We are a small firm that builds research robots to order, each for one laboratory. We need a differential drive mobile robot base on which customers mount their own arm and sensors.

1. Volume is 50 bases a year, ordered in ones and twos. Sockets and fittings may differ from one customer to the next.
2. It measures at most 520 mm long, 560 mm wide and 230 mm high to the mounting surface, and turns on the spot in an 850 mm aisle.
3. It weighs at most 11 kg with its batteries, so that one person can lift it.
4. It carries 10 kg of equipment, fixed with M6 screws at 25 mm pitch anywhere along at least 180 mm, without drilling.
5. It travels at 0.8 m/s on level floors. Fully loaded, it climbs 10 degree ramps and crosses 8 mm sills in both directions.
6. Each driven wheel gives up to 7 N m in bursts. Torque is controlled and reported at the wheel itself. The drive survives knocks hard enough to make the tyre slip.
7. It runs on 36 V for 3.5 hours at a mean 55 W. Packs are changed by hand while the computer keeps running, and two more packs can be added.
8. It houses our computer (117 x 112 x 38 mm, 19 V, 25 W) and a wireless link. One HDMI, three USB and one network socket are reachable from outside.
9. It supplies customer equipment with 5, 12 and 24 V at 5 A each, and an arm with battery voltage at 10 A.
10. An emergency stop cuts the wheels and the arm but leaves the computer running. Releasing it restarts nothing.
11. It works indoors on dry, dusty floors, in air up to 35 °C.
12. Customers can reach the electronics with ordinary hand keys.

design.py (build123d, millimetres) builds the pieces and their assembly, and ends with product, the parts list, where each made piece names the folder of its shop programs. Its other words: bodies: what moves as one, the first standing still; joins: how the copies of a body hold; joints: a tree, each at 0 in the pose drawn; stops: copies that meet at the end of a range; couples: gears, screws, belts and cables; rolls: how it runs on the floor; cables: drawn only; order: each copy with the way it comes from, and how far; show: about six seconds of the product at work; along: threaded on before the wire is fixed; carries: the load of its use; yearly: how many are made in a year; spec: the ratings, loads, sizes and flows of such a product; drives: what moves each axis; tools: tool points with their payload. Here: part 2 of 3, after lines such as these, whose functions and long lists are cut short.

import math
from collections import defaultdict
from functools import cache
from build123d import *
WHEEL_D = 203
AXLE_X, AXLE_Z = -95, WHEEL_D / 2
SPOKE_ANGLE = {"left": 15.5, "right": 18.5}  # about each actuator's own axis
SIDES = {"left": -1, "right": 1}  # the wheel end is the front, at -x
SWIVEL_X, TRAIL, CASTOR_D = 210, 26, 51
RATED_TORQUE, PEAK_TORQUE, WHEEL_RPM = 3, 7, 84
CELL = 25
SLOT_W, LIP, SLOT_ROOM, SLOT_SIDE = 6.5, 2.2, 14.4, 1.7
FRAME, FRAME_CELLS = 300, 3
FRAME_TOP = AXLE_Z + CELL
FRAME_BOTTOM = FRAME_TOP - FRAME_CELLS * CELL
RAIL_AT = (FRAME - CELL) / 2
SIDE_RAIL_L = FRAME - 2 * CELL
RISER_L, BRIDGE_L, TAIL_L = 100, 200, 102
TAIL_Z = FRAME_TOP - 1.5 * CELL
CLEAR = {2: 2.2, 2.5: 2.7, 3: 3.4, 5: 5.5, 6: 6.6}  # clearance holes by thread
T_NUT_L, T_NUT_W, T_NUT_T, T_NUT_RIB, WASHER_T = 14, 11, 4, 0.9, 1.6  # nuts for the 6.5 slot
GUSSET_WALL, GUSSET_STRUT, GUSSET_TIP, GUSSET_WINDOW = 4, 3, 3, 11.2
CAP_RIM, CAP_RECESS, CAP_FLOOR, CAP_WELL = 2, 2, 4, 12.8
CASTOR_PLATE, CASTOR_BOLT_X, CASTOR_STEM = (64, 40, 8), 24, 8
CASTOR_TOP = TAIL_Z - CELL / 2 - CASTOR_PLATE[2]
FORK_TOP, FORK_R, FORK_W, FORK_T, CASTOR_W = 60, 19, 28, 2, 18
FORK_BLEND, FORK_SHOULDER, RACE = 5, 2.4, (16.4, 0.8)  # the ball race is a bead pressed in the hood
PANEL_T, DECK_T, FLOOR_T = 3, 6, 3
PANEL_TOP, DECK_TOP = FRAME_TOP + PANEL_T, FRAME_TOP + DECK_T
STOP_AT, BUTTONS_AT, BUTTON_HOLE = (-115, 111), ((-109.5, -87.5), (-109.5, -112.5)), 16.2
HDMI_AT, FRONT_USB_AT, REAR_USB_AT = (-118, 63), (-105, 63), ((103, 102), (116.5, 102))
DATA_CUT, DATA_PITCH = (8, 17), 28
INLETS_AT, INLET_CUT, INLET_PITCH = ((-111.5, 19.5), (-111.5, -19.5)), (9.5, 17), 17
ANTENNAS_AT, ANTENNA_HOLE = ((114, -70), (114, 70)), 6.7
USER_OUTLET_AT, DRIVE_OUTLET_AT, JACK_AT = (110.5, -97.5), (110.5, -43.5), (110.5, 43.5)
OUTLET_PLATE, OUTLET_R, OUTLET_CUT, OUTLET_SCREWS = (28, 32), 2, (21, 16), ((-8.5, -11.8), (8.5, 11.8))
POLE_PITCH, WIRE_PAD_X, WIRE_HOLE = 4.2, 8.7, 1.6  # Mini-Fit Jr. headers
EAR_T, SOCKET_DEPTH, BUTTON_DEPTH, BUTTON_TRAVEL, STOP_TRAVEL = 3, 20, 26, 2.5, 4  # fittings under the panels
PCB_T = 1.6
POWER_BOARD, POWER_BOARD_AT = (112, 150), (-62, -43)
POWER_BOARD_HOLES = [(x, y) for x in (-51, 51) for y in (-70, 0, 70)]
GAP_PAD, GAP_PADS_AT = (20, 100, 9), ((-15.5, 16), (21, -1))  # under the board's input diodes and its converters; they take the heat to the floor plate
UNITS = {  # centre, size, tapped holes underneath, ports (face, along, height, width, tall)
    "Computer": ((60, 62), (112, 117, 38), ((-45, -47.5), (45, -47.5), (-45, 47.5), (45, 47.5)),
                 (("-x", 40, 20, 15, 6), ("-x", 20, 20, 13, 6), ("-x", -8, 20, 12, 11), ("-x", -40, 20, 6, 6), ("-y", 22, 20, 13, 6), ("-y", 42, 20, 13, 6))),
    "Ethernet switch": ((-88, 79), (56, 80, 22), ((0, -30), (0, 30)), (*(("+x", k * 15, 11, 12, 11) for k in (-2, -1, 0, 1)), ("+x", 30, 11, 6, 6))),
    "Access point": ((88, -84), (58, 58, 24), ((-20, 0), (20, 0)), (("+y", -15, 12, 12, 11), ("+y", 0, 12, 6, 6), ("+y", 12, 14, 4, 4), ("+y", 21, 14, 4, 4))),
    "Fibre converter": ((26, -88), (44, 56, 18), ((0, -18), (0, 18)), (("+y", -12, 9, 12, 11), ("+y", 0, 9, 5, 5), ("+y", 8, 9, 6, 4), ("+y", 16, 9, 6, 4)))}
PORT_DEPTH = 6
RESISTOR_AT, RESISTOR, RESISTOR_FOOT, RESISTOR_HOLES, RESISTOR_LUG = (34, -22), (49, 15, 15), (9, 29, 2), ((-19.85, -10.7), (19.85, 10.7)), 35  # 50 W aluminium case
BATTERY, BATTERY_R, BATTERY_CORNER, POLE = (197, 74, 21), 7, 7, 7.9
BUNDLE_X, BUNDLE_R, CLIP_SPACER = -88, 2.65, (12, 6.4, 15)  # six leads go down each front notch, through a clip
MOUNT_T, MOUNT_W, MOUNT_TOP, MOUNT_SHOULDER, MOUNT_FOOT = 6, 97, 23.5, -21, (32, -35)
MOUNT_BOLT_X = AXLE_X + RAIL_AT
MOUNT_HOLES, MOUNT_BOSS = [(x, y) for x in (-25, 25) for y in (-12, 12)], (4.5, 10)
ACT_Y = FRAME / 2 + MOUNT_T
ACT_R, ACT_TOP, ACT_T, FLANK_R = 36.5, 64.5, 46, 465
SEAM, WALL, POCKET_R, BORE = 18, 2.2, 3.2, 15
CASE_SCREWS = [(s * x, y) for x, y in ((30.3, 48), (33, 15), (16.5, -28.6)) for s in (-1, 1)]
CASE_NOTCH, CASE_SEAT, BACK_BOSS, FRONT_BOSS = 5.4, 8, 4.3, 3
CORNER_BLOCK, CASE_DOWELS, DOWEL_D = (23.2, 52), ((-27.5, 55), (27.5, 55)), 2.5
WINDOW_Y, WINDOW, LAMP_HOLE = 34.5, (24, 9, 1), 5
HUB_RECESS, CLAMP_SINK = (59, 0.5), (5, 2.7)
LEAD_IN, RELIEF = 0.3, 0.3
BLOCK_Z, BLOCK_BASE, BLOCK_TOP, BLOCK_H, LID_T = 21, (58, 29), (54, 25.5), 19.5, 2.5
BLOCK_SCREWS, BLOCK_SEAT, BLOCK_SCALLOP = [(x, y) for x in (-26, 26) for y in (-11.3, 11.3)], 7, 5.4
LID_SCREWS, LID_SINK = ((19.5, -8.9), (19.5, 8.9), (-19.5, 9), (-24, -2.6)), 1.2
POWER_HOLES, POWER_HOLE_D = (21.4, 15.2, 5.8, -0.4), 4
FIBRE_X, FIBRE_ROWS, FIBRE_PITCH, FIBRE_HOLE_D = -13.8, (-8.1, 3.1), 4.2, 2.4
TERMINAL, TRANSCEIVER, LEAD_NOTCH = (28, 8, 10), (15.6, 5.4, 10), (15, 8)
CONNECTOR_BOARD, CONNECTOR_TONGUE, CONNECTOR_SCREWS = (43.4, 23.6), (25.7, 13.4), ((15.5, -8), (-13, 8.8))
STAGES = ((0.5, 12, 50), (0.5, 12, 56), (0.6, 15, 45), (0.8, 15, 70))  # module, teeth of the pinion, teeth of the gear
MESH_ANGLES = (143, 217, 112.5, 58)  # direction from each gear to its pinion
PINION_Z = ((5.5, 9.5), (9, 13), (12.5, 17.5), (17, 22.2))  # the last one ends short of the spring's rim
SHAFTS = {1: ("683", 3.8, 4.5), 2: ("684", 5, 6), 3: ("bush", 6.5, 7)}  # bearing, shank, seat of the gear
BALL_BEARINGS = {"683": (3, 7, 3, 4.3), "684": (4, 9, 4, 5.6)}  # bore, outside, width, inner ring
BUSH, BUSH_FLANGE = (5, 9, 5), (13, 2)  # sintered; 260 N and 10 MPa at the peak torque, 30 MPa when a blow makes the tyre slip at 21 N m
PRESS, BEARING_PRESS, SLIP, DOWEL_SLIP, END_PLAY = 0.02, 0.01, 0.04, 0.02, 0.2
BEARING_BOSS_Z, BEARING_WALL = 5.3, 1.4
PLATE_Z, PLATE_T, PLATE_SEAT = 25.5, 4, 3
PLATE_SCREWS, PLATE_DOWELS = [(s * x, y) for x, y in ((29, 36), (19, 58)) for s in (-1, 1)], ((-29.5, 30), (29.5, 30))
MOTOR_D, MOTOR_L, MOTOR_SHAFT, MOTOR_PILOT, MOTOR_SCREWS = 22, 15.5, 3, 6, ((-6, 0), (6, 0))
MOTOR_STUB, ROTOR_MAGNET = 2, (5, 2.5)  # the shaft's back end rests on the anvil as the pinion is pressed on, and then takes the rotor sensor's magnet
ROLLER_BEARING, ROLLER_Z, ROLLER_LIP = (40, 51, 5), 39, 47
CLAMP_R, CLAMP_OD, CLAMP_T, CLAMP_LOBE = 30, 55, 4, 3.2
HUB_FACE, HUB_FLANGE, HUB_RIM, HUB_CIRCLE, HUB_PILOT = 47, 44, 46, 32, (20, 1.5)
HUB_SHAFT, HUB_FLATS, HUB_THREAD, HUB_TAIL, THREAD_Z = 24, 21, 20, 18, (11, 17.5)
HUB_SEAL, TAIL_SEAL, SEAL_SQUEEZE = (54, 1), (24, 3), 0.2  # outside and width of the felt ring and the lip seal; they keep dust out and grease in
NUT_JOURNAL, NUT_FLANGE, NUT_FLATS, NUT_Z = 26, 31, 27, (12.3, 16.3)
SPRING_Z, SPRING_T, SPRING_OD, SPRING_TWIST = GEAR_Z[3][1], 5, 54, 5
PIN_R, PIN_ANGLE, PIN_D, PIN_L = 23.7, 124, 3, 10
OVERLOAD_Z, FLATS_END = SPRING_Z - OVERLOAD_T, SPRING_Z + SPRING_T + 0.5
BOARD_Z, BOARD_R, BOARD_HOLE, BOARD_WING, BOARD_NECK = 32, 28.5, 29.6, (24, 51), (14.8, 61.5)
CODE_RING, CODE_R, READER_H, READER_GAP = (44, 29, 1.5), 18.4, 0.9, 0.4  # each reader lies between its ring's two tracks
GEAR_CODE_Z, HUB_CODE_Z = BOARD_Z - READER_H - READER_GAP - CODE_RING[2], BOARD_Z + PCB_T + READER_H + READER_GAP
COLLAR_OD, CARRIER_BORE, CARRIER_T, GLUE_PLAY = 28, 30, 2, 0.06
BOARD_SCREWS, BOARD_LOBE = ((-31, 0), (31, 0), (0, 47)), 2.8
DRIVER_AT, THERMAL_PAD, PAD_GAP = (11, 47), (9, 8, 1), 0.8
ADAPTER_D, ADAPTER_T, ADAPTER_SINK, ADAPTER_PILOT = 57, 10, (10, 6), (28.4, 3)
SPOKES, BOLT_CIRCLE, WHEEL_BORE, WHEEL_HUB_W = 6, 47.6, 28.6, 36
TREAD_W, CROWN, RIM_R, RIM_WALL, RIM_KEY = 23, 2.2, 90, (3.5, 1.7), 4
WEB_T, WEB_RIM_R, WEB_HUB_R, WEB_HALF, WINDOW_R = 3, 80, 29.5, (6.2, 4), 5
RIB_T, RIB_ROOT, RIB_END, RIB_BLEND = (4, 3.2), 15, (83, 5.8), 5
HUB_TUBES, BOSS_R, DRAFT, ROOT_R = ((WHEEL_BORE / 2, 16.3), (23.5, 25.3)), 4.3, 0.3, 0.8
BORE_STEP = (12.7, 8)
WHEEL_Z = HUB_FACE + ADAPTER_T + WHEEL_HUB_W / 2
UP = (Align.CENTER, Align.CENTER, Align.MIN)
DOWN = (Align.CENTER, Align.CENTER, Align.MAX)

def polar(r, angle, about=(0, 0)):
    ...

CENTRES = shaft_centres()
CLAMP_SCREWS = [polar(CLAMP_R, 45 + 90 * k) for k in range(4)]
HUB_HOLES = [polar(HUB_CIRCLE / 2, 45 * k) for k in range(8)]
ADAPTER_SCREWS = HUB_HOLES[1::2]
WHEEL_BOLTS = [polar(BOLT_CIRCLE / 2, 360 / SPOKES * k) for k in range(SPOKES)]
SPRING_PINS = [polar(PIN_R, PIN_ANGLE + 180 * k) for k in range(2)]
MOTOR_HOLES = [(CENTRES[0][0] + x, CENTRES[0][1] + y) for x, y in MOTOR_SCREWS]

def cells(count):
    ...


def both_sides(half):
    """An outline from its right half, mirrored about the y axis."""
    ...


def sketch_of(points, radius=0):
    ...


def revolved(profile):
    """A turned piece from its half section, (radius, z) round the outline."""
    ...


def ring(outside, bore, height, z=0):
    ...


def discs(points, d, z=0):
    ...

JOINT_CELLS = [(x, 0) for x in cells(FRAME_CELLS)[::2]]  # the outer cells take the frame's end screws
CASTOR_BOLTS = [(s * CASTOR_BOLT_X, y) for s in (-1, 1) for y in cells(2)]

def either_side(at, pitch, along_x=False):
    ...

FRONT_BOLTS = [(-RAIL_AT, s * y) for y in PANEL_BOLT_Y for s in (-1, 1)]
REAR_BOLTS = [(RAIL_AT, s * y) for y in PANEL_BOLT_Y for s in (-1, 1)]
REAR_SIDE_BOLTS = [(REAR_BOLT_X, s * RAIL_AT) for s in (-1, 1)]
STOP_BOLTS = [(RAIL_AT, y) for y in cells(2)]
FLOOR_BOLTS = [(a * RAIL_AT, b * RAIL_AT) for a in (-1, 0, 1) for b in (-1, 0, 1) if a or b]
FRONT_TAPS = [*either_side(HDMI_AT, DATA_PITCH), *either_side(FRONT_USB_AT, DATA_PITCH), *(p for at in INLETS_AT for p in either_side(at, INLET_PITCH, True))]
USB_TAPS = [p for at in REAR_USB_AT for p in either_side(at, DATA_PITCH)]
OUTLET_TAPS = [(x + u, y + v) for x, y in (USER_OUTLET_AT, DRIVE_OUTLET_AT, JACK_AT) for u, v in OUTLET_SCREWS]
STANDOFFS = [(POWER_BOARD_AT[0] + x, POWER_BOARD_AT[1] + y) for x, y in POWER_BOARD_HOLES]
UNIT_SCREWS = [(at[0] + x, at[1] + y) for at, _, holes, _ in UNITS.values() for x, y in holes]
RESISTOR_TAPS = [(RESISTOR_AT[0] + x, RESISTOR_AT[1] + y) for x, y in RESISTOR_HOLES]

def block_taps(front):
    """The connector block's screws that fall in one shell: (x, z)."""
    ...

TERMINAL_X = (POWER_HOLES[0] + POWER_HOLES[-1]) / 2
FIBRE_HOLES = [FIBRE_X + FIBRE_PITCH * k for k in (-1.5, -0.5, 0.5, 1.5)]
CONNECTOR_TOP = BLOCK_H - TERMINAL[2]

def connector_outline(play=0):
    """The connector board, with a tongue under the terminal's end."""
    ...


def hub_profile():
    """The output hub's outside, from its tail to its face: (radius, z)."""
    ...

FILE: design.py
def make_output_hub():
    pilot, depth = HUB_PILOT
    with BuildPart() as hub:
        add(revolved([(BORE / 2, 0.5), *hub_profile(), (pilot / 2 + LEAD_IN, HUB_FACE), (pilot / 2, HUB_FACE - LEAD_IN), (pilot / 2, HUB_FACE - depth), (BORE / 2, HUB_FACE - depth)]))
        with Locations(*((0, s * (HUB_FLATS - SLIP + 5) / 2, FLATS_END) for s in (-1, 1))):  # flats for the spring and the overload stop
            Box(HUB_SHAFT, 5, FLATS_END - OVERLOAD_Z, align=DOWN, mode=Mode.SUBTRACT)
        extrude(discs(HUB_HOLES, 5, ROLLER_Z), HUB_FACE, mode=Mode.SUBTRACT)
    return hub.part


def collar_profile():
    bore, sleeve, seat = HUB_SHAFT / 2, COLLAR_OD / 2, (CODE_RING[1] - GLUE_PLAY) / 2
    back, flange = SPRING_Z + SPRING_T, HUB_CODE_Z + CODE_RING[2]
    return [(bore, back), (sleeve - LEAD_IN, back), (sleeve, back + LEAD_IN), (sleeve, HUB_CODE_Z), (seat, HUB_CODE_Z + seat - sleeve), (seat, flange), (HUB_FLANGE / 2, flange),
            (HUB_FLANGE / 2, ROLLER_Z), (bore + 0.5, ROLLER_Z), (bore, ROLLER_Z - 0.5)]


def make_bearing_collar():
    return revolved(collar_profile())


def nut_profile():
    bore, journal, (back, shoulder) = HUB_THREAD / 2, (NUT_JOURNAL - SLIP) / 2, NUT_Z
    return [(bore, back), (NUT_FLANGE / 2, back), (NUT_FLANGE / 2, shoulder), (journal, shoulder), (journal, OVERLOAD_Z - LEAD_IN), (journal - LEAD_IN, OVERLOAD_Z), (bore, OVERLOAD_Z)]


def make_gear_nut():
    """Clamps overload stop, spring, collar and bearing on the hub, and is the journal on which the output gear twists."""
    with BuildPart() as nut:
        add(revolved(nut_profile()))
        Box(ACT_T, NUT_FLATS, ACT_T, align=UP, mode=Mode.INTERSECT)
    return nut.part


# ================================================================ wheel adapter
def adapter_profile():
    spigot, (pilot, high) = (HUB_PILOT[0] - SLIP) / 2, ADAPTER_PILOT
    low = 0.2 - HUB_PILOT[1]
    return [(BORE / 2, low), (spigot - LEAD_IN, low), (spigot, low + LEAD_IN), (spigot, 0), (ADAPTER_D / 2 - LEAD_IN, 0), (ADAPTER_D / 2, LEAD_IN), (ADAPTER_D / 2, ADAPTER_T - LEAD_IN),
            (ADAPTER_D / 2 - LEAD_IN, ADAPTER_T), (pilot / 2, ADAPTER_T), (pilot / 2, ADAPTER_T + high - 0.5), (pilot / 2 - 0.5, ADAPTER_T + high), (BORE / 2, ADAPTER_T + high)]


def make_wheel_adapter():
    with BuildPart() as adapter:
        add(revolved(adapter_profile()))
        extrude(discs(WHEEL_BOLTS, 5), ADAPTER_T, mode=Mode.SUBTRACT)
        extrude(discs(ADAPTER_SCREWS, CLEAR[5]), ADAPTER_T, mode=Mode.SUBTRACT)
        extrude(discs(ADAPTER_SCREWS, ADAPTER_SINK[0], ADAPTER_T - ADAPTER_SINK[1]), ADAPTER_T, mode=Mode.SUBTRACT)
    return adapter.part


# ================================================================ bought: the wheel
def tread_seat():
    """The rim's outside from the mid plane to its edge, with the key that holds the tread."""
    return [(RIM_R + RIM_KEY, 0), (RIM_R + RIM_KEY - 0.05, WEB_T / 2), (RIM_R + DRAFT, WEB_T / 2), (RIM_R, TREAD_W / 2)]


def make_wheel_core():
    web, edge, hub = WEB_T / 2, TREAD_W / 2, WHEEL_HUB_W / 2
    (bore, tube), (inside, outside) = HUB_TUBES
    step_r, step_z = BORE_STEP[0], hub - BORE_STEP[1]
    with BuildSketch() as disc:
        add(sketch_of([(step_r - DRAFT, 0), *tread_seat(), (RIM_R - RIM_WALL[1], edge), (RIM_R - RIM_WALL[0], web),
                       (outside + DRAFT, web), (outside, hub), (inside, hub), (inside - DRAFT, web), (tube + DRAFT, web), (tube, hub),
                       (bore + DRAFT / 3, hub), (bore - DRAFT / 6, step_z), (step_r, step_z)]))
        fillet([v for v in disc.vertices() if abs(v.Y - web) < 0.01 and v.X < RIM_R], ROOT_R)
    with BuildSketch() as rib_section:
        add(sketch_of(both_sides([(WEB_HALF[1] - 0.5, 0), (WEB_HALF[1] - 0.5, web), (RIB_T[0] / 2, web), (RIB_T[1] / 2, hub)])))
        fillet([v for v in rib_section.vertices() if abs(abs(v.X) - RIB_T[0] / 2) < 0.01], ROOT_R)
    spoke = sketch_of([(0, -WEB_HALF[0] - 1), (RIM_R, -WEB_HALF[1]), (RIM_R, WEB_HALF[1]), (0, WEB_HALF[0] + 1)])
    with BuildSketch() as windows:
        Circle(WEB_RIM_R)
        Circle(WEB_HUB_R, mode=Mode.SUBTRACT)
        with PolarLocations(0, SPOKES):
            add(spoke, mode=Mode.SUBTRACT)
        fillet(windows.vertices(), WINDOW_R)
    with BuildSketch() as flare:  # each rib spreads into the rim
        Circle(RIM_R - DRAFT)
        Circle(RIM_R - RIM_WALL[1], mode=Mode.SUBTRACT)
        Rectangle(2 * (RIM_R - 1), RIB_T[1])
        fillet([v for v in flare.vertices() if abs(abs(v.Y) - RIB_T[1] / 2) < 0.01], RIB_BLEND)
    flank = sketch_of([(tube - 1, 0), (RIM_R - 1, 0), (RIM_R - 1, edge - 0.5), RIB_END, (BOLT_CIRCLE / 2 + BOSS_R - 1, RIB_ROOT), (tube - 1, RIB_ROOT)])
    with BuildPart() as rib:
        extrude(Plane.YZ * rib_section.sketch, RIM_R, both=True)
        extrude(flare.sketch, edge, dir=(0, 0, 1))
        extrude(Plane.XZ * flank, RIB_T[0] + RIB_BLEND, both=True, mode=Mode.INTERSECT)
    with BuildPart() as core:
        revolve(Plane.XZ * disc.sketch, Axis.Z)
        extrude(windows.sketch, web, dir=(0, 0, 1), mode=Mode.SUBTRACT)
        with PolarLocations(0, SPOKES):
            add(rib.part)
        with Locations(*WHEEL_BOLTS):
            Cone(BOSS_R + DRAFT, BOSS_R, hub, align=UP)
            Cone(CLEAR[5] / 2 - DRAFT / 2, CLEAR[5] / 2 + DRAFT / 3, hub, align=UP, mode=Mode.SUBTRACT)
        mirror(about=Plane.XY)
    return core.part


def tread_profile():
    half = [*tread_seat(), (WHEEL_D / 2 - CROWN, TREAD_W / 2), (WHEEL_D / 2, 0)]
    return half + [(r, -z) for r, z in half[-2:0:-1]]


def make_tread():
    return revolved(tread_profile())


# ================================================================ circuit boards, bare
def make_control_board():
    with BuildPart() as board:
        with BuildSketch() as plan:
            Circle(BOARD_R)
            SlotCenterToCenter(2 * BOARD_SCREWS[1][0], 2 * BOARD_LOBE)
            for half, top in (BOARD_WING, BOARD_NECK):
                Rectangle(2 * half, top, align=(Align.CENTER, Align.MIN))
            fillet([v for v in plan.vertices() if abs(v.X) < BOARD_R and abs(v.Y) > 1], 1)
            Circle(BOARD_HOLE / 2, mode=Mode.SUBTRACT)
        extrude(amount=PCB_T)
        extrude(discs(BOARD_SCREWS, CLEAR[2]), PCB_T, mode=Mode.SUBTRACT)
    return board.part


def make_connector_board():
    with BuildPart() as board:
        extrude(connector_outline(), PCB_T)
        extrude(discs(CONNECTOR_SCREWS, CLEAR[2.5]), PCB_T, mode=Mode.SUBTRACT)
    return board.part


def plain_board(size, holes):
    with BuildPart() as board:
        with BuildSketch():
            RectangleRounded(*size, OUTLET_R)
        extrude(amount=PCB_T)
        extrude(discs(holes, 3.2), PCB_T, mode=Mode.SUBTRACT)
    return board.part


def make_power_board():
    return plain_board(POWER_BOARD, POWER_BOARD_HOLES)


def make_outlet_board():
    with BuildPart() as board:
        add(plain_board(OUTLET_PLATE, OUTLET_SCREWS))
        with GridLocations(2 * WIRE_PAD_X, POLE_PITCH, 2, 3):
            Cylinder(WIRE_HOLE / 2, PCB_T, align=UP, mode=Mode.SUBTRACT)
    return board.part


# ================================================================ bought: fasteners
HEADS = {"ISO7380": {3: (5.7, 1.65, 2), 5: (9.5, 2.75, 3), 6: (10.5, 3.3, 4)}, "ISO4762": {2.5: (4.5, 2.5, 2), 5: (8.5, 5, 4)},
         "ISO10642": {2: (4.5, 1.25, 1.3), 5: (11.2, 3.1, 3)}, "ISO7045": {2: (4, 1.6, 1.3)}, "TAPPING": {2.2: (4.2, 1.8, 1.3)}}  # head across, high, key


def make_screw(standard, d, length):
    across, high, key = HEADS[standard][d]
    r, tip, top = across / 2, 0.1 * d, 0 if standard == "ISO10642" else high
    with BuildPart() as screw:
        with BuildSketch(Plane.XZ):
            with BuildLine():
                if standard == "ISO10642":
                    Polyline((0, 0), (r, 0), (d / 2, -high))
                elif standard == "ISO4762":
                    Polyline((0, high), (r - tip, high), (r, high - tip), (r, 0), (d / 2, 0))
                else:
                    Line((0, high), (0.65 * key, high))
                    RadiusArc((0.65 * key, high), (r, 0.15 * high), 0.9 * r)
                    Polyline((r, 0.15 * high), (r, 0), (d / 2, 0))
                Polyline((d / 2, top - high), (d / 2, tip - length), (d / 2 - tip, -length), (0, -length), (0, top))
            make_face()
        revolve(axis=Axis.Z)
        with BuildSketch(Plane.XY.offset(top)):
            RegularPolygon(key / 2, 6, major_radius=False)
        extrude(amount=-0.55 * high, mode=Mode.SUBTRACT)
    return screw.part


def make_washer():
    return ring(12, 6.4, WASHER_T)


def make_dowel(d, length):
    return revolved([(0, 0), (0.4 * d, 0), (d / 2, 0.1 * d), (d / 2, length - 0.1 * d), (0.4 * d, length), (0, length)])


def make_t_nut():
    with BuildPart() as nut:
        extrude(Plane.YZ * sketch_of(both_sides([(T_NUT_W / 2 - 2, -T_NUT_T), (T_NUT_W / 2, 2 - T_NUT_T), (T_NUT_W / 2, 0), (SLOT_W / 2 - 0.1, 0), (SLOT_W / 2 - 0.1, T_NUT_RIB)])), T_NUT_L / 2, both=True)
        Cylinder(6 / 2, 3 * T_NUT_T, mode=Mode.SUBTRACT)
    return nut.part


def hexagon(across_flats, bore, height):
    with BuildPart() as part:
        with BuildSketch():
            RegularPolygon(across_flats / 2, 6, major_radius=False)
            Circle(bore / 2, mode=Mode.SUBTRACT)
        extrude(amount=height)
    return part.part


HEXAGON_STANDOFF_M = 3  # thread, major diameter
HEXAGON_STANDOFF_L = 8  # length
HEXAGON_STANDOFF_AF = 5.5  # width across flats
HEXAGON_STANDOFF_DEPTH = 4.0  # thread depth from each end; half of L where it runs right through


def make_hexagon_standoff_standoff():
    up = (Align.CENTER, Align.CENTER, Align.MIN)
    with BuildPart() as standoff:
        Cylinder(0.59 * HEXAGON_STANDOFF_AF, HEXAGON_STANDOFF_L, align=up)
        chamfer(standoff.edges().filter_by(GeomType.CIRCLE), 0.08 * HEXAGON_STANDOFF_AF)  # turned ends, which cut the hexagon's corners
        with BuildSketch():
            RegularPolygon(HEXAGON_STANDOFF_AF / 2, 6, major_radius=False, rotation=30)
        extrude(amount=HEXAGON_STANDOFF_L, mode=Mode.INTERSECT)
        with Locations((0, 0, 0), (0, 0, HEXAGON_STANDOFF_L - HEXAGON_STANDOFF_DEPTH)):
            Cylinder(HEXAGON_STANDOFF_M / 2, HEXAGON_STANDOFF_DEPTH, align=up, mode=Mode.SUBTRACT)  # threads, at their major diameter
    return standoff.part


P_CLIP_D = 8  # diameter of the cable, pipe or hose that it holds
P_CLIP_W = 15  # width of the steel band
P_CLIP_T = 1  # thickness of the band
P_CLIP_LINER = 1.8  # thickness of the rubber under the band
P_CLIP_BEND = 1.5  # inner radius of the upper leg's bend
P_CLIP_HOLE = 6.4  # screw hole
P_CLIP_HX = 14.0  # from the bundle's axis to the screw
P_CLIP_END = 21.5  # from the bundle's axis to the legs' end
P_CLIP_RUN = 5.0  # straight rubber on the lower leg
P_CLIP_ARC = 280  # how far the rubber goes round the loop
P_CLIP_WIDE = 17.4  # width over the rubber


def make_p_clip_band():
    r, b = P_CLIP_D / 2 + P_CLIP_LINER + P_CLIP_T / 2, P_CLIP_BEND + P_CLIP_T / 2  # to the middle of the band: the loop, the upper leg's bend
    zl, zu = r + P_CLIP_T / 2, 1.5 * P_CLIP_T + 0.2
    fall = math.asin((zl - zu - b) / (r + b))
    xb = (r + b) * math.cos(fall)
    deg = math.degrees(fall)
    with BuildPart() as band:
        with BuildLine(Plane.XZ) as path:
            Line((P_CLIP_END, P_CLIP_T / 2), (0, P_CLIP_T / 2))
            CenterArc((0, zl), r, -90, -270 - deg)
            CenterArc((xb, zu + b), b, 180 - deg, 90 + deg)
            Line((xb, zu), (P_CLIP_END, zu))
        with BuildSketch(Plane(origin=(P_CLIP_END, 0, P_CLIP_T / 2), x_dir=(0, 1, 0), z_dir=(-1, 0, 0))):
            Rectangle(P_CLIP_W, P_CLIP_T)
        sweep(path=path.line)
        with Locations((P_CLIP_HX, 0)):
            Cylinder(P_CLIP_HOLE / 2, 10, mode=Mode.SUBTRACT)
        fillet(band.edges().filter_by(Axis.Z).group_by(Axis.X)[-1], 0.4 * P_CLIP_W)  # the legs' rounded ends
    return band.part


def make_p_clip_liner():
    r = P_CLIP_D / 2 + P_CLIP_LINER  # the band's inside
    zl = r + P_CLIP_T
    with BuildPart() as liner:
        with BuildSketch(Plane.YZ) as channel:  # a channel that grips the band's edges
            with Locations((0, (P_CLIP_T + P_CLIP_LINER - 0.8) / 2)):
                Rectangle(P_CLIP_WIDE, P_CLIP_T + P_CLIP_LINER + 0.8)
            with Locations((0, P_CLIP_T / 2)):
                Rectangle(P_CLIP_W + 0.1, P_CLIP_T + 0.1, mode=Mode.SUBTRACT)
            with Locations((0, -0.5)):
                Rectangle(P_CLIP_W - 4, 1.2, mode=Mode.SUBTRACT)
        extrude(amount=P_CLIP_RUN)
        revolve(channel.sketch, axis=Axis((0, 0, zl), (0, 1, 0)), revolution_arc=P_CLIP_ARC)
        split(bisect_by=Plane.XY)  # the screw presses the lips flat on the face below
    return liner.part


def make_clip_spacer():
    return ring(*CLIP_SPACER)


# ================================================================ bought: inside the actuator
def make_ball_bearing_outer(name):
    _, outside, width, inner = BALL_BEARINGS[name]
    return ring(outside, inner + 0.4, width)


def make_ball_bearing_inner(name):
    bore, _, width, inner = BALL_BEARINGS[name]
    return ring(inner, bore, width)


def make_flanged_bush():
    """Its flange stands on z = 0."""
    (bore, outside, length), (flange, thick) = BUSH, BUSH_FLANGE
    with BuildPart() as bush:
        add(ring(outside, bore, length, thick - length))
        add(ring(flange, bore, thick))
        rims = bush.edges().filter_by(GeomType.CIRCLE).group_by(Axis.Z)
        chamfer(rims[0] + rims[-1], LEAD_IN)
    return bush.part


def make_tail_seal():
    """Open towards the gears, at +z; the lip is drawn as it sits on the hub's tail."""
    shaft, outside, width = HUB_TAIL / 2, TAIL_SEAL[0] / 2, TAIL_SEAL[1]
    return revolved([(shaft + 0.8, 0), (outside - LEAD_IN, 0), (outside, LEAD_IN), (outside, width), (outside - 1, width), (outside - 1, 1), (shaft + 1.2, 1), (shaft + 0.6, width - 0.3), (shaft, width - 0.8)])


def roller_ring(edge, side):
    """One ring of the crossed roller bearing."""
    bore, outside, width = ROLLER_BEARING
    track, roller = (bore + outside) / 4 + side * 0.2, 1.2
    return revolved([(edge, 0), (track, 0), (track, width / 2 - roller), (track + roller, width / 2), (track, width / 2 + roller), (track, width), (edge, width)])


def make_roller_bearing_outer():
    return roller_ring(ROLLER_BEARING[1] / 2, 1)


def make_roller_bearing_inner():
    return roller_ring(ROLLER_BEARING[0] / 2, -1)


def make_motor_stator():
    """Base and windings; the mounting face lies on z = 0 and the shaft points to -z."""
    with BuildPart() as stator:
        add(revolved([(MOTOR_SHAFT / 2 + 0.05, 1.5), (MOTOR_PILOT / 2 - 0.02, 1.5), (MOTOR_PILOT / 2 - 0.02, 0), (MOTOR_D / 2 - 1, 0), (MOTOR_D / 2 - 1, -3.5), (4, -3.5), (4, -5),
                      (MOTOR_D / 2 - 2, -5), (MOTOR_D / 2 - 2, 2.5 - MOTOR_L), (MOTOR_SHAFT / 2 + 0.05, 2.5 - MOTOR_L)]))
        extrude(discs(MOTOR_SCREWS, 2), -3, mode=Mode.SUBTRACT)
    return stator.part


def make_motor_rotor():
    end, shaft = PINION_Z[0][0] - PLATE_Z, MOTOR_SHAFT / 2
    return revolved([(0, MOTOR_STUB), (shaft, MOTOR_STUB), (shaft, 2 - MOTOR_L), (MOTOR_D / 2 - 1.7, 2 - MOTOR_L), (MOTOR_D / 2 - 1.7, -4), (MOTOR_D / 2, -4), (MOTOR_D / 2, 1 - MOTOR_L),
                     (MOTOR_D / 2 - 1, -MOTOR_L), (shaft, -MOTOR_L), (shaft, end + LEAD_IN), (shaft - LEAD_IN, end), (0, end)])


def make_rotor_magnet():
    with BuildPart() as magnet:
        Cylinder(ROTOR_MAGNET[0] / 2, ROTOR_MAGNET[1], align=UP)
    return magnet.part


def make_code_ring():
    return ring(*CODE_RING)


def make_thermal_pad():
    with BuildPart() as pad:
        Box(*THERMAL_PAD, align=UP)
    return pad.part


def plug_in_body(size, holes, d):
    with BuildPart() as body:
        Box(*size, align=UP)
        extrude(discs([(x, 0) for x in holes], d, size[2]), -6, mode=Mode.SUBTRACT)
    return body.part


def make_power_terminal():
    return plug_in_body(TERMINAL, [x - TERMINAL_X for x in POWER_HOLES], 3)


def make_fibre_transceiver():
    return plug_in_body(TRANSCEIVER, [x - FIBRE_X for x in FIBRE_HOLES], 2.3)


# ================================================================ bought: castor, with its swivel on z and the floor at z = 0
def make_castor_head():
    with BuildPart() as head:
        add(revolved([(0, FORK_TOP - FORK_T - 2.2), (8, FORK_TOP - FORK_T - 2.2), (8, FORK_TOP - FORK_T - 0.2), (6, FORK_TOP - FORK_T - 0.2), (6, FORK_TOP + 0.2), (15.4, FORK_TOP + 0.2),
                      (15.4, FORK_TOP + 2.5), (14, FORK_TOP + 4.5), (4, FORK_TOP + 4.5), (4, CASTOR_TOP + 14), (3, CASTOR_TOP + 15), (0, CASTOR_TOP + 15)]))
        with BuildSketch(Plane.XY.offset(CASTOR_TOP)):
            RegularPolygon(17 / 2, 6, major_radius=False)
        extrude(amount=FORK_TOP + 4.5 - CASTOR_TOP)
    return head.part


def fork_hood(inset):
    with BuildPart() as hood:
        with BuildSketch() as plan:
            Circle(FORK_R - inset)
            Rectangle(2 * TRAIL + inset, FORK_W - 2 * inset, align=(Align.MIN, Align.CENTER))
            fillet([v for v in plan.vertices() if 0 < v.X < TRAIL], FORK_BLEND + inset)
        extrude(amount=FORK_TOP - inset)
        fillet(hood.edges().group_by(Axis.Z)[-1].sort_by(Axis.X)[:-1], FORK_SHOULDER - inset)
    return hood.part


def make_castor_fork():
    axle = (TRAIL, CASTOR_D / 2)
    with BuildSketch() as flank:
        with BuildLine():
            Polyline(polar(13, 225, axle), (-FORK_R - 1, 47), (-FORK_R - 1, FORK_TOP + 1), (TRAIL + 10, FORK_TOP + 1), polar(13, 0, axle))
            ThreePointArc(polar(13, 0, axle), polar(13, -90, axle), polar(13, 225, axle))
        make_face()
    with BuildPart() as fork:
        add(fork_hood(0))
        add(fork_hood(FORK_T), mode=Mode.SUBTRACT)
        extrude(Plane.XZ * flank.sketch, FORK_R + 1, both=True, mode=Mode.INTERSECT)
        Cylinder(6.1, FORK_TOP, align=UP, mode=Mode.SUBTRACT)
        with Locations((0, 0, FORK_TOP)):
            Torus(*RACE)
        for s in (-1, 1):  # the axle bolt's head and nut
            with BuildSketch(Plane.XZ.offset(s * FORK_W / 2)):
                with Locations(axle):
                    RegularPolygon(11 / 2, 6, major_radius=False, rotation=30)
            extrude(amount=s * 5)
        with Locations((TRAIL, 0, CASTOR_D / 2)):
            Cylinder(3, FORK_W, rotation=(90, 0, 0))
    return fork.part


def make_castor_wheel():
    half = [(3.1, FORK_W / 2 - FORK_T - 0.2), (7, FORK_W / 2 - FORK_T - 0.2), (7, 7), (17, 7), (18, CASTOR_W / 2), (CASTOR_D / 2, CASTOR_W / 2)]
    with BuildPart() as wheel:
        add(revolved(half + [(r, -z) for r, z in half[::-1]]))
        fillet(wheel.edges().filter_by(GeomType.CIRCLE).group_by(SortBy.RADIUS)[-1], 4.5)
    return wheel.part


# ================================================================ bought: batteries, electronics and panel fittings
POLE_SEAT = Location((BATTERY_CORNER / 2 - BATTERY[0] / 2, BATTERY_CORNER / 2 - BATTERY[1] / 2), 225)  # x points out of the cut corner
POLE_PLAN = [(-y, x) for x, y in both_sides([(POLE / 2, 0), (POLE / 2, 5), (POLE / 2 + 1, 5), (POLE / 2 + 1, 7)])]  # a rib keeps it in the case


def make_battery():
    length, width, height = BATTERY
    with BuildPart() as pack:
        with BuildSketch() as plan:
            Rectangle(length, width)
            corners = plan.vertices().sort_by_distance((-length, -width, 0))
            fillet(corners[1:], BATTERY_R)
            chamfer(plan.vertices().sort_by_distance((-length, -width, 0))[0], BATTERY_CORNER)
        extrude(amount=height / 2, both=True)
        fillet(pack.edges().filter_by(Plane.XY), 0.8)
        extrude(POLE_SEAT * sketch_of(POLE_PLAN), POLE, both=True, mode=Mode.SUBTRACT)
        extrude(discs([(a * 94, b * 17.5) for a in (-1, 1) for b in (-1, 1)], 4), height, both=True, mode=Mode.SUBTRACT)  # tie holes
        for s in (-1, 1):  # case screws
            extrude(discs([(x, y) for x in (-72, -35, 35, 75) for y in (-26, 26)], 4, s * height / 2), -s * 0.5, mode=Mode.SUBTRACT)
        with Locations(*(Location((x, -width / 2, z), (90, 0, 0)) for x, z in ((-53, 4), (67, 2)))):  # lamp and button
            Cylinder(3, 1.6, mode=Mode.SUBTRACT)
    return pack.part


def make_battery_pole():
    with BuildPart() as pole:
        extrude(sketch_of(POLE_PLAN), POLE / 2, both=True)
        with Locations((0, 0, -2), (0, 0, 2)):
            Box(6, POLE - 2, 2, mode=Mode.SUBTRACT)
    return pole.part


FACINGS = {"-x": (-1, 0), "+x": (1, 0), "-y": (0, -1), "+y": (0, 1)}


def port_centre(name, k):
    _, (length, width, _), _, ports = UNITS[name]
    face, along, z, _, _ = ports[k]
    a, b = FACINGS[face]
    return (a * length / 2, along, z) if a else (along, b * width / 2, z)


def make_unit(name):
    _, (length, width, height), holes, ports = UNITS[name]
    with BuildPart() as unit:
        with BuildSketch():
            RectangleRounded(length, width, 0.06 * length)
        extrude(amount=height)
        fillet(unit.edges().group_by(Axis.Z)[-1], 1.5)
        extrude(discs(holes, 3), 5, mode=Mode.SUBTRACT)
        for k, (face, _, _, wide, tall) in enumerate(ports):
            with Locations(port_centre(name, k)):
                Box(2 * PORT_DEPTH, wide, tall, rotation=(0, 0, 90 * (face[1] == "y")), mode=Mode.SUBTRACT)
    return unit.part


def make_gap_pad():
    with BuildPart() as pad:
        Box(*GAP_PAD, align=UP)
    return pad.part


def make_brake_resistor():
    length, width, height = RESISTOR
    with BuildPart() as resistor:
        Box(*RESISTOR, align=UP)
        chamfer(resistor.edges().filter_by(Axis.X).group_by(Axis.Z)[-1], 3)
        for x, y in RESISTOR_HOLES:
            with Locations((math.copysign(length - RESISTOR_FOOT[0], x) / 2, math.copysign(RESISTOR_FOOT[1], y) / 4)):
                Box(RESISTOR_FOOT[0], RESISTOR_FOOT[1] / 2, RESISTOR_FOOT[2], align=UP)
        extrude(discs(RESISTOR_HOLES, 3.2), RESISTOR_FOOT[2], mode=Mode.SUBTRACT)
        with Locations(Location((0, 0, height / 2), (0, 90, 0))):  # the winding's ends and their lugs
            Cylinder(width / 3, length + 2)
            Cylinder(1, 2 * RESISTOR_LUG)
    return resistor.part


def panel_socket(nose, mouth, ears, flange):
    """A socket on a lead, screwed under a panel whose underside is z = 0."""
    with BuildPart() as socket:
        with BuildSketch():
            RectangleRounded(*flange, 3)
        extrude(amount=-EAR_T)
        extrude(discs(ears, CLEAR[3]), -EAR_T, mode=Mode.SUBTRACT)
        Box(nose[0] + 1, nose[1] + 1, SOCKET_DEPTH, align=DOWN)
        Box(*nose, align=UP)
        extrude(Plane.XY.offset(nose[2]) * mouth, 8, dir=(0, 0, -1), mode=Mode.SUBTRACT)
    return socket.part


def make_usb_socket():
    with BuildSketch() as mouth:  # USB type A
        Rectangle(5.1, 12.5)
        with Locations((-1, 0)):
            Rectangle(1.8, 11.1, mode=Mode.SUBTRACT)
    return panel_socket((6.5, 14.5, 2), mouth.sketch, either_side((0, 0), DATA_PITCH), (11, 36))


def make_hdmi_socket():
    with BuildSketch() as mouth:  # HDMI type A
        add(sketch_of([(-2.3, -5), (-0.8, -7), (2.3, -7), (2.3, 7), (-0.8, 7), (-2.3, 5)]))
        Rectangle(1.3, 11, mode=Mode.SUBTRACT)
    return panel_socket((7.4, 16.4, PANEL_T), mouth.sketch, either_side((0, 0), DATA_PITCH), (11, 36))


def make_battery_inlet():
    with BuildSketch() as mouth:  # a pair of 7.9 mm power poles
        with GridLocations(0, POLE, 1, 2):
            with Locations((2, 0)):
                Rectangle(3, POLE - 2)
    return panel_socket((POLE + 0.6, 2 * POLE + 0.4, 1), mouth.sketch, either_side((0, 0), INLET_PITCH, True), (24, 18))


def make_network_jack():
    with BuildPart() as jack:
        add(plain_board(OUTLET_PLATE, OUTLET_SCREWS))
        with Locations((0, 0, PCB_T + 3)):
            Box(15, 15.6, SOCKET_DEPTH + PCB_T + 3 + PANEL_T, align=DOWN)
            Box(8, 11.9, 14, align=DOWN, mode=Mode.SUBTRACT)  # RJ45
            with Locations((4.5, 0)):
                Box(3, 6, 14, align=DOWN, mode=Mode.SUBTRACT)
    return jack.part


def make_power_socket(columns):
    with BuildPart() as header:
        Box(9.6, POLE_PITCH * columns + 1.2, 12.8, align=UP)
        with Locations((0, 0, 3)):
            with GridLocations(POLE_PITCH, POLE_PITCH, 2, columns):
                Box(3.7, 3.7, 10, align=UP, mode=Mode.SUBTRACT)
        edge = -POLE_PITCH * columns / 2 - 0.6
        extrude(Plane.YZ * sketch_of([(edge, 6), (edge - 1.6, 6), (edge - 1.6, 7), (edge, 10)]), 2, both=True)  # catch for the plug's latch
    return header.part


def make_antenna():
    return revolved([(0, -12), (6.35 / 2, -12), (6.35 / 2, 0), (4.7, 0), (4.7, 6.5), (5.3, 6.5), (5.3, 8), (4.3, 8), (3.6, 63), (3.3, 63.3), (3.5, 63.6), (3.3, 73), (2.3, 74), (0, 74)])


def make_antenna_nut():
    return hexagon(8, 6.35, 2)

def make_stop_body():
    with BuildPart() as body:
        add(revolved([(0, -BUTTON_DEPTH), (7.5, -BUTTON_DEPTH), (7.5, -10), (8, -10), (8, 0), (13, 0), (13, 1.5), (11.5, 3), (9.8, 3), (9.8, 18), (0, 18)]))
        with Locations((0, 0, -BUTTON_DEPTH)), PolarLocations(4, 4):  # two contacts
            Box(0.5, 2.8, 5, align=DOWN)
    return body.part


def make_stop_head():
    with BuildPart() as head:
        with BuildSketch(Plane.XZ):
            with BuildLine():
                Polyline((12, 27.5), (13, 26.5), (13, 14), (9.9, 14), (9.9, 18 + STOP_TRAVEL), (0, 18 + STOP_TRAVEL), (0, 29.5))
                TangentArc((0, 29.5), (12, 27.5), tangent=(1, 0))
            make_face()
        revolve(axis=Axis.Z)
    return head.part


def make_button_nut():
    return hexagon(18, 16, 3)


LENS = [(6.8, 1.6), (6.8, 0.6), (7.3, 0.6), (7.3, 0), (5.8, 0), (5.8, 1.6)]  # of the lamp, its foot under the bezel


def make_power_button():
    with BuildPart() as body:
        add(revolved([(0, -BUTTON_DEPTH), (7.5, -BUTTON_DEPTH), (7.5, -15), (8, -15), (8, 0), (9, 0), (9, 0.8), (7.8, 1.6), *LENS[:-1], (5.8, -BUTTON_TRAVEL), (0, -BUTTON_TRAVEL)]))
        with Locations((0, 0, -BUTTON_DEPTH)), PolarLocations(4, 4):  # contact and lamp
            Box(0.5, 2.8, 5, align=DOWN)
    return body.part


def make_button_cap():
    return revolved([(0, 0), (5.7, 0), (5.7, 1.6), (0, 1.6)])


def make_light_ring():
    return revolved(LENS)


# ================================================================ where every copy goes, and in which order
# The gear nut and all machine screws get medium thread locker. The gear nut takes 18 N m, with the hub held by its tapped holes. Screws that bear on plastic take 1 N m, those in the rails 4 N m.
# The gears and the gap round the hub's rim are greased; the shells' seam and the connector block's foot get flange sealant.
X, Y, Z = Vector(1, 0, 0), Vector(0, 1, 0), Vector(0, 0, 1)
places, joins = defaultdict(list), []
bodies = {"frame": []}
joints, stops, couples, drives, cables = [], [], [], [], []


def frame_at(origin, z=Z, x=None):
    return Location(Plane(Vector(origin), x_dir=x, z_dir=z))


def put(piece, *locations):
    """Places copies of a piece and returns their names."""
    first = len(places[piece])
    places[piece] += locations
    return [f"{piece}-{first + k + 1}" for k in range(len(locations))]


def copies(piece, shape):
    return [at * shape for at in places[piece]]


def xyz(vector):
    return [round(v, 4) + 0.0 for v in Vector(vector)]


def step(names, way=None, travel=40):
    return {"put": names} if way is None else {"put": names, "from": xyz(way), "travel": travel}


def group(name, steps, way, travel=40):
    return [{"group": name, "steps": steps}, step(["@" + name], way, travel)]


def slot_bolts(points, normal, along, clamped, length):
    """M6 screws through a clamped thickness into T-nuts; the points lie on the rail's face, over a slot that runs along."""
    nuts = put("T-nut", *(frame_at(Vector(p) - normal * LIP, normal, along) for p in points))
    screws = put(f"Button screw M6x{length}", *(frame_at(Vector(p) + normal * clamped, normal) for p in points))
    return nuts, screws


slot_nuts = defaultdict(list)  # by rail


def frame_bolts(points, z, normal, clamped, length):
    """Screws into the top or bottom slots of the frame."""
    screws = []
    for x, y in points:
        across = abs(x) == RAIL_AT
        nut, screw = slot_bolts([(x, y, z)], normal, Y if across else X, clamped, length)
        slot_nuts["cross" if across else "side", math.copysign(1, x if across else y)] += nut
        screws += screw
    return screws


def level(points, z, way=Z):
    return [frame_at((x, y, z), way, X) for x, y in points]


def build_actuator(side):
    """Places one wheel drive. Returns its steps as a unit, and the steps that follow once it is on the frame."""
    s = SIDES[side]
    front, back = Y * s, Y * -s
    base = frame_at((AXLE_X, s * ACT_Y, AXLE_Z), front, X * -s)
    at = lambda z=0, point=(0, 0), turn=0: base * Location((*point, z), (0, 0, turn))
    facing_back = lambda z, points: [at(z, p) * Rot(180, 0, 0) for p in points]
    facing_front = lambda z, points: [at(z, p) for p in points]
    turns = [SPOKE_ANGLE[side]]  # of the output, then of each shaft before it, so that the teeth mesh
    for (_, pinion, gear), angle in zip(STAGES[::-1], MESH_ANGLES[::-1]):
        turns.insert(0, (angle + 180 + 180 / pinion + (angle - turns[0]) * gear / pinion) % 360)
    out = lambda z=0: at(z, turn=turns[-1])
    block = base * Location((0, ACT_TOP, BLOCK_Z), (-90, 0, 0))
    in_block = lambda z, points: [block * Pos(*p, z) for p in points]

    front_shell, back_shell = put("Front shell", base), put("Back shell", base)
    window = put("Status window", at(ACT_T - WINDOW[2], (0, WINDOW_Y)))
    pad = put("Thermal pad", at(BOARD_Z + PCB_T, DRIVER_AT))
    roller_outer, roller_inner = put("Output bearing outer ring", at(ROLLER_Z)), put("Output bearing inner ring", at(ROLLER_Z))
    clamp = put("Clamp ring", at(ROLLER_Z - CLAMP_T))
    clamp_screws = put("Cap screw M2.5x8", *facing_front(ACT_T - CLAMP_SINK[1], CLAMP_SCREWS))
    hub, collar, nut = put("Output hub", out()), put("Bearing collar", out()), put("Gear nut", out())
    hub_magnet = put("Output encoder ring", out(HUB_CODE_Z))
    hub_seal, tail_seal = put("Hub seal", at(ACT_T - HUB_RECESS[1])), put("Tail seal", at(BEARING_BOSS_Z - TAIL_SEAL[1]))
    board = put("Control board", at(BOARD_Z))
    board_screws = put("Pan screw M2x5", *facing_back(BOARD_Z, BOARD_SCREWS))
    spring, carrier, gear_magnet = put("Torsion spring", out(SPRING_Z)), put("Encoder carrier", out(SPRING_Z + SPRING_T)), put("Gear encoder ring", out(GEAR_CODE_Z))
    overload, output_gear = put("Overload stop", out(OVERLOAD_Z)), put("Output gear", out())
    pins = put("Dowel 3x10", *(out(GEAR_CODE_Z - PIN_L) * Pos(*p) for p in SPRING_PINS))
    plate = put("Gear plate", at(PLATE_Z))
    plate_dowels = put("Dowel 2.5x8", *facing_front(PLATE_Z, PLATE_DOWELS))
    plate_screws = put("Cap screw M2.5x8", *facing_back(PLATE_Z, PLATE_SCREWS))
    stator, rotor = put("Motor stator", at(PLATE_Z, CENTRES[0])), put("Motor rotor", at(PLATE_Z, CENTRES[0]))
    rotor_magnet = put("Rotor magnet", at(PLATE_Z + MOTOR_STUB, CENTRES[0]))
    motor_screws = put("Countersunk screw M2x6", *facing_front(PLATE_Z + PLATE_T, MOTOR_HOLES))
    pinions, gears = put("Motor pinion", at(0, CENTRES[0], turns[0])), []
    bodies[f"{side} motor"] = rotor + rotor_magnet + pinions[:1]
    joins.extend([[pinions[0], *rotor, "press"], [*rotor_magnet, *rotor, "glue"], [*window, *front_shell, "glue"], [*pad, *front_shell, "glue"], [*hub_magnet, *collar, "glue"],
                  [*carrier, *spring, "glue"], [*gear_magnet, *carrier, "glue"], [*hub_seal, *front_shell, "glue"], [*tail_seal, *back_shell, "press"],
                  *([pin, *spring, "press"] for pin in pins), *([dowel, *front_shell, "press"] for dowel in plate_dowels)])

    plate_bearings, shell_bearings, shaft_order = [], [], []
    for k, ordinal in enumerate(("First", "Second", "Third"), 1):
        name = SHAFTS[k][0]
        if name == "bush":
            outer, inner = put("Flanged bush", at(BEARING_BOSS_Z, CENTRES[k]), *facing_back(PLATE_Z, [CENTRES[k]])), []
        else:
            seats = [at(z - BALL_BEARINGS[name][2], CENTRES[k]) for z in (BEARING_BOSS_Z, PLATE_Z + PLATE_SEAT)]
            outer, inner = put(f"Bearing {name} outer ring", *seats), put(f"Bearing {name} inner ring", *seats)
        pinions += put(f"{ordinal} pinion shaft", at(0, CENTRES[k], turns[k]))
        gears += put(f"{ordinal} gear", at(0, CENTRES[k], turns[k]))
        bodies[f"{side} shaft {k}"] = [pinions[-1], gears[-1], *inner]
        joins.extend([[gears[-1], pinions[-1], "press"], [outer[0], *back_shell, "press"], [outer[1], *plate, "press"]])
        shell_bearings.append(step(outer[:1] + inner[:1], front))
        plate_bearings.append(step(outer[1:] + inner[1:], back))
        shaft_order = group(f"{side} shaft {k}", [step(pinions[-1:]), step(gears[-1:], back)], back) + shaft_order
    gears += output_gear

    case_dowels = put("Dowel 2.5x8", *facing_front(SEAM - 4, CASE_DOWELS))
    case_screws = put("Cap screw M2.5x16", *facing_back(CASE_SEAT, CASE_SCREWS))
    joins.extend([dowel, *front_shell, "press"] for dowel in case_dowels)
    connector, lid = put("Connector block", block), put("Connector lid", block * Pos(0, 0, BLOCK_H))
    front_screws, back_screws = (put("Cap screw M2.5x12", *in_block(BLOCK_SEAT, [(x, BLOCK_Z - z) for x, z in block_taps(shell)])) for shell in (True, False))
    connector_board = put("Connector board", block * Pos(0, 0, CONNECTOR_TOP - PCB_T))
    connector_screws = put("Tapping screw 2.2x6.5", *(seat * Rot(180, 0, 0) for seat in in_block(CONNECTOR_TOP - PCB_T, CONNECTOR_SCREWS)))
    terminal = put("Power terminal", *in_block(CONNECTOR_TOP, [(TERMINAL_X, 0)]))
    transceivers = put("Fibre transceiver", *in_block(CONNECTOR_TOP, [(FIBRE_X, y) for y in FIBRE_ROWS]))
    joins.extend([part, *connector_board, "solder"] for part in terminal + transceivers)
    lid_screws = put("Tapping screw 2.2x6.5", *in_block(BLOCK_H + LID_T - LID_SINK, LID_SCREWS))
    mount = put("Mounting plate", at(-MOUNT_T))
    mount_screws = put("Countersunk screw M5x14", *facing_back(-MOUNT_T, MOUNT_HOLES))
    end_screws = put("Button screw M6x14", *(frame_at((-RAIL_AT, s * ACT_Y, AXLE_Z + z), front) for z in cells(2)))
    nuts, rail_screws = slot_bolts([(AXLE_X + MOUNT_BOLT_X, s * FRAME / 2, AXLE_Z + z) for z in cells(2)], front, X, MOUNT_T, 12)
    slot_nuts["side", s] += nuts
    adapter = put("Wheel adapter", out(HUB_FACE))
    adapter_screws = put("Button screw M5x10", *(out(HUB_FACE + ADAPTER_T - ADAPTER_SINK[1]) * Pos(*p) for p in ADAPTER_SCREWS))
    core, tread = put("Wheel core", out(WHEEL_Z)), put("Tread", out(WHEEL_Z))
    wheel_screws = put("Cap screw M5x45", *(out(WHEEL_Z + WHEEL_HUB_W / 2) * Pos(*p) for p in WHEEL_BOLTS))
    bodies[f"{side} wheel"] = hub + roller_inner + collar + hub_magnet + overload + nut + adapter + adapter_screws + core + tread + wheel_screws
    bodies[f"{side} output gear"] = output_gear + spring + pins + carrier + gear_magnet

    chain = [f"{side} motor", *(f"{side} shaft {k}" for k in SHAFTS), f"{side} wheel"]
    # The hub runs in the output bearing and carries the output gear; the joints go the way of the torque, gear first
    for name, centre in zip(chain[::-1], CENTRES[::-1]):
        joints.append({"name": name, "type": "hinge", "on": "frame", "moves": name.replace("wheel", "output gear"), "at": xyz(at(SEAM, centre).position), "axis": xyz(-Y)})
    joints.append({"name": f"{side} spring", "type": "hinge", "on": f"{side} output gear", "moves": chain[-1], "at": xyz(at(SPRING_Z).position), "axis": xyz(-Y),
                   "range": [-SPRING_TWIST, SPRING_TWIST], "flexes": spring[0]})
    stops.extend({"joint": f"{side} spring", "at": twist, "between": overload + output_gear} for twist in (-SPRING_TWIST, SPRING_TWIST))
    for k, (_, pinion, gear) in reversed(list(enumerate(STAGES))):
        couples.append({"follows": chain[k], "drive": chain[k + 1], "ratio": -gear / pinion, "between": [pinions[k], gears[k]]})
    drives.append({"joint": chain[-1], "by": stator + rotor, "rated": RATED_TORQUE, "peak": PEAK_TORQUE, "speed": WHEEL_RPM * 6, "brake": False})

    # The link lead is plugged under the connector board while the block is loose, and then, like the motor's lead, on the control board while the case is open
    block_steps = [step(connector), *group(f"{side} connector board", [step(connector_board), step(terminal + transceivers, Z)], -Z), step(connector_screws, -Z), step(lid, Z), step(lid_screws, Z)]
    unit = [step(front_shell), step(window, front), step(pad, back), step(roller_outer + roller_inner, back), step(clamp, back), step(clamp_screws, front), step(hub_seal, front), step(hub, front, 60),
            *group(f"{side} collar", [step(collar), step(hub_magnet, back)], back, 50), step(board, back), step(board_screws, back), step(plate_dowels + case_dowels, back),
            *group(f"{side} gear plate", [step(plate), *plate_bearings, step(stator + rotor, back), step(motor_screws, front), step(pinions[:1], back), step(rotor_magnet, front)], back),
            step(plate_screws, back),
            *group(f"{side} spring", [step(spring), step(pins, front), step(carrier, front), step(gear_magnet, front)], back), step(overload, back), step(output_gear, back), step(nut, back),
            *group(f"{side} connector block", block_steps, Z), step(front_screws, Z),
            *shaft_order, *group(f"{side} back shell", [step(back_shell), *shell_bearings, step(tail_seal, front)], back), step(case_screws, back), step(back_screws, Z),
            step(mount, back), step(mount_screws, back)]
    steps = [*group(f"{side} actuator", unit, front), step(end_screws + rail_screws, front, 60), step(adapter, front), step(adapter_screws, front),
             step(core + tread, front), step(wheel_screws, front, 60)]
    return steps, base, block


# Frame and floor
cross_rails = put("Cross rail", *(frame_at((s * RAIL_AT, 0, TAIL_Z), Y, Z) for s in (-1, 1)))
side_rails = put("Side rail", *(frame_at((0, s * RAIL_AT, TAIL_Z), X, Z) for s in (-1, 1)))
end_screws = {(s, e): put("Button screw M6x16", *(frame_at((e * (SIDE_RAIL_L / 2 + LIP), s * RAIL_AT, TAIL_Z + z), X * e) for z, _ in JOINT_CELLS)) for s in (-1, 1) for e in (-1, 1)}
floor = put("Floor plate", Pos(0, 0, FRAME_BOTTOM - FLOOR_T))
floor_screws = frame_bolts(FLOOR_BOLTS, FRAME_BOTTOM, -Z, FLOOR_T, 10)
units = [put(name, Pos(*at, FRAME_BOTTOM))[0] for name, (at, *_) in UNITS.items()]
standoffs = put("Standoff", *level(STANDOFFS, FRAME_BOTTOM))
under_screws = put("Button screw M3x6", *level(UNIT_SCREWS + STANDOFFS, FRAME_BOTTOM - FLOOR_T, -Z))
POWER_BOARD_TOP = FRAME_BOTTOM + HEXAGON_STANDOFF_L + PCB_T
gap_pads = put("Gap pad", *(Pos(*POWER_BOARD_AT, FRAME_BOTTOM) * Pos(*at) for at in GAP_PADS_AT))
joins += [[pad, *floor, "glue"] for pad in gap_pads]
power_board = put("Power board", Pos(*POWER_BOARD_AT, POWER_BOARD_TOP - PCB_T))
power_board_screws = put("Button screw M3x5", *level(STANDOFFS, POWER_BOARD_TOP))
resistor = put("Brake resistor", Pos(*RESISTOR_AT, FRAME_BOTTOM))
resistor_screws = put("Button screw M3x5", *level(RESISTOR_TAPS, FRAME_BOTTOM + RESISTOR_FOOT[2]))
floor_steps = [*group("floor", [step(floor), step(units + standoffs + gap_pads, Z), step(under_screws, -Z), step(power_board + resistor, Z), step(power_board_screws + resistor_screws, Z)], -Z, 60),
               step(floor_screws, -Z)]

# Tail and castor
REAR, TAIL_TOP, TAIL_BOTTOM = FRAME / 2, TAIL_Z + CELL / 2, TAIL_Z - CELL / 2
tail = put("Tail rail", frame_at((REAR, 0, TAIL_Z), X, Y))
tail_gussets = put("Wide gusset", frame_at((REAR, 0, TAIL_TOP), -Y, X)) + put("Small gusset", *(frame_at((REAR, s * CELL, TAIL_Z), Z * s, X) for s in (-1, 1)))
tail_nuts, tail_steps, butt_screws = [], [], []
for gusset_name, way, seats in zip(tail_gussets, (Z, -Y, Y), ([Vector(REAR, y, TAIL_TOP) for y in cells(2)], [Vector(REAR, -CELL, TAIL_Z)], [Vector(REAR, CELL, TAIL_Z)])):
    nuts, screws = slot_bolts([p + X * (CELL / 2) for p in seats], way, X, GUSSET_WALL, 10)
    tail_nuts += nuts
    tail_steps += [step([gusset_name], way), step(screws, way)]
    nuts, screws = slot_bolts([p + way * (CELL / 2) for p in seats], X, Y, GUSSET_WALL, 10)
    slot_nuts["cross", 1] += nuts
    butt_screws += screws
castor_nuts, castor_screws = slot_bolts([(SWIVEL_X + x, y, TAIL_BOTTOM) for x, y in CASTOR_BOLTS], -Z, X, CASTOR_PLATE[2], 14)
castor_plate = put("Castor plate", Pos(SWIVEL_X, 0, CASTOR_TOP))
castor = put("Castor head", Pos(SWIVEL_X, 0, 0)) + put("Castor fork", Pos(SWIVEL_X, 0, 0)) + put("Castor wheel", frame_at((SWIVEL_X + TRAIL, 0, CASTOR_D / 2), Y))
cap = put("Tail cap", frame_at((REAR + TAIL_L, 0, TAIL_Z), X, Y))
cap_washers = put("Washer M6", *(frame_at((REAR + TAIL_L + CAP_FLOOR, y, TAIL_Z), X) for y in cells(2)))
cap_screws = put("Button screw M6x16", *(frame_at((REAR + TAIL_L + CAP_FLOOR + WASHER_T, y, TAIL_Z), X) for y in cells(2)))
tail_steps = [*group("tail", [step(tail), step(tail_nuts + castor_nuts, X, 110), *tail_steps, step(castor_plate, -Z), step(castor_screws, -Z), step(cap, X), step(cap_washers, X), step(cap_screws, X)], X),
              step(butt_screws, X, 30), step(castor, -Z)]

# Wheel drives
drive_steps, actuator_frames, block_frames = [], {}, {}
for side in SIDES:
    steps, actuator_frames[side], block_frames[side] = build_actuator(side)
    drive_steps += steps
bodies |= {"castor fork": castor[1:2], "castor wheel": castor[2:]}
joints += [{"name": "castor swivel", "type": "hinge", "on": "frame", "moves": "castor fork", "at": [SWIVEL_X, 0, FORK_TOP], "axis": xyz(Z)},
           {"name": "castor wheel", "type": "hinge", "on": "castor fork", "moves": "castor wheel", "at": [SWIVEL_X + TRAIL, 0, CASTOR_D / 2], "axis": xyz(-Y)}]

# Front panel
front_panel = put("Front panel", Pos(0, 0, FRAME_TOP))
stop = put("Stop button body", Pos(*STOP_AT, PANEL_TOP)) + put("Stop button head", Pos(*STOP_AT, PANEL_TOP))
BUTTONS = dict(zip(("computer", "drive"), BUTTONS_AT))
buttons = [[put(f"{name.title()} {part}", Pos(*at, PANEL_TOP))[0] for part in ("button", "button cap", "light ring")] for name, at in BUTTONS.items()]
button_nuts = put("Panel nut", *(frame_at((*at, FRAME_TOP), -Z, Y) for at in (STOP_AT, *BUTTONS_AT)))
front_sockets = put("HDMI socket", Pos(*HDMI_AT, FRAME_TOP)) + put("USB socket", Pos(*FRONT_USB_AT, FRAME_TOP)) + put("Battery inlet", *level(INLETS_AT, FRAME_TOP))
front_socket_screws = put("Button screw M3x6", *level(FRONT_TAPS, FRAME_TOP - EAR_T, -Z))
front_washers = put("Washer M6", *level(FRONT_BOLTS, PANEL_TOP))
front_screws = frame_bolts(FRONT_BOLTS, FRAME_TOP, Z, PANEL_T + WASHER_T, 12)
for (name, at), (body, head, *_), travel in zip((BUTTONS | {"stop": STOP_AT}).items(), [*buttons, stop], (BUTTON_TRAVEL, BUTTON_TRAVEL, STOP_TRAVEL)):
    bodies[f"{name} button"] = [head]  # each latches inside; the stop's head also twists to let go
    joints.append({"name": f"{name} button", "type": "slide", "on": "frame", "moves": f"{name} button", "at": [*at, PANEL_TOP], "axis": xyz(-Z), "range": [0, travel],
                   "holds_by": [body, head]})
front_steps = [*group("front panel", [step(front_panel), step(stop, Z), *(step(b, Z) for b in buttons), step(button_nuts, -Z), step(front_sockets, -Z), step(front_socket_screws, -Z)], Z, 100),
               step(front_washers, Z), step(front_screws, Z)]

# Rear panel
rear_panel = put("Rear panel", Pos(0, 0, FRAME_TOP))
rear_sockets = put("USB socket", *level(REAR_USB_AT, FRAME_TOP))
rear_socket_screws = put("Button screw M3x6", *level(USB_TAPS, FRAME_TOP - EAR_T, -Z))
antennas, antenna_nuts = put("Antenna", *level(ANTENNAS_AT, PANEL_TOP)), put("Antenna nut", *level(ANTENNAS_AT, FRAME_TOP, -Z))
outlet_boards = put("Outlet board", *level([USER_OUTLET_AT, DRIVE_OUTLET_AT], PANEL_TOP))
outlets = put("Six-pole socket", Pos(*USER_OUTLET_AT, PANEL_TOP + PCB_T)) + put("Four-pole socket", Pos(DRIVE_OUTLET_AT[0], DRIVE_OUTLET_AT[1] - POLE_PITCH / 2, PANEL_TOP + PCB_T))
joins += [[socket, board, "solder"] for socket, board in zip(outlets, outlet_boards)]
jack = put("Network jack", Pos(*JACK_AT, PANEL_TOP))
outlet_screws = put("Button screw M3x5", *level(OUTLET_TAPS, PANEL_TOP + PCB_T))
rear_washers = put("Washer M6", *level(REAR_BOLTS + REAR_SIDE_BOLTS, PANEL_TOP))
rear_screws = frame_bolts(REAR_BOLTS + REAR_SIDE_BOLTS, FRAME_TOP, Z, PANEL_T + WASHER_T, 12)
battery_stop = put("Battery stop", frame_at((RAIL_AT - 1.5 * CELL, 0, PANEL_TOP), -Y, X))
stop_screws = frame_bolts(STOP_BOLTS, FRAME_TOP, Z, PANEL_T + GUSSET_WALL, 14)
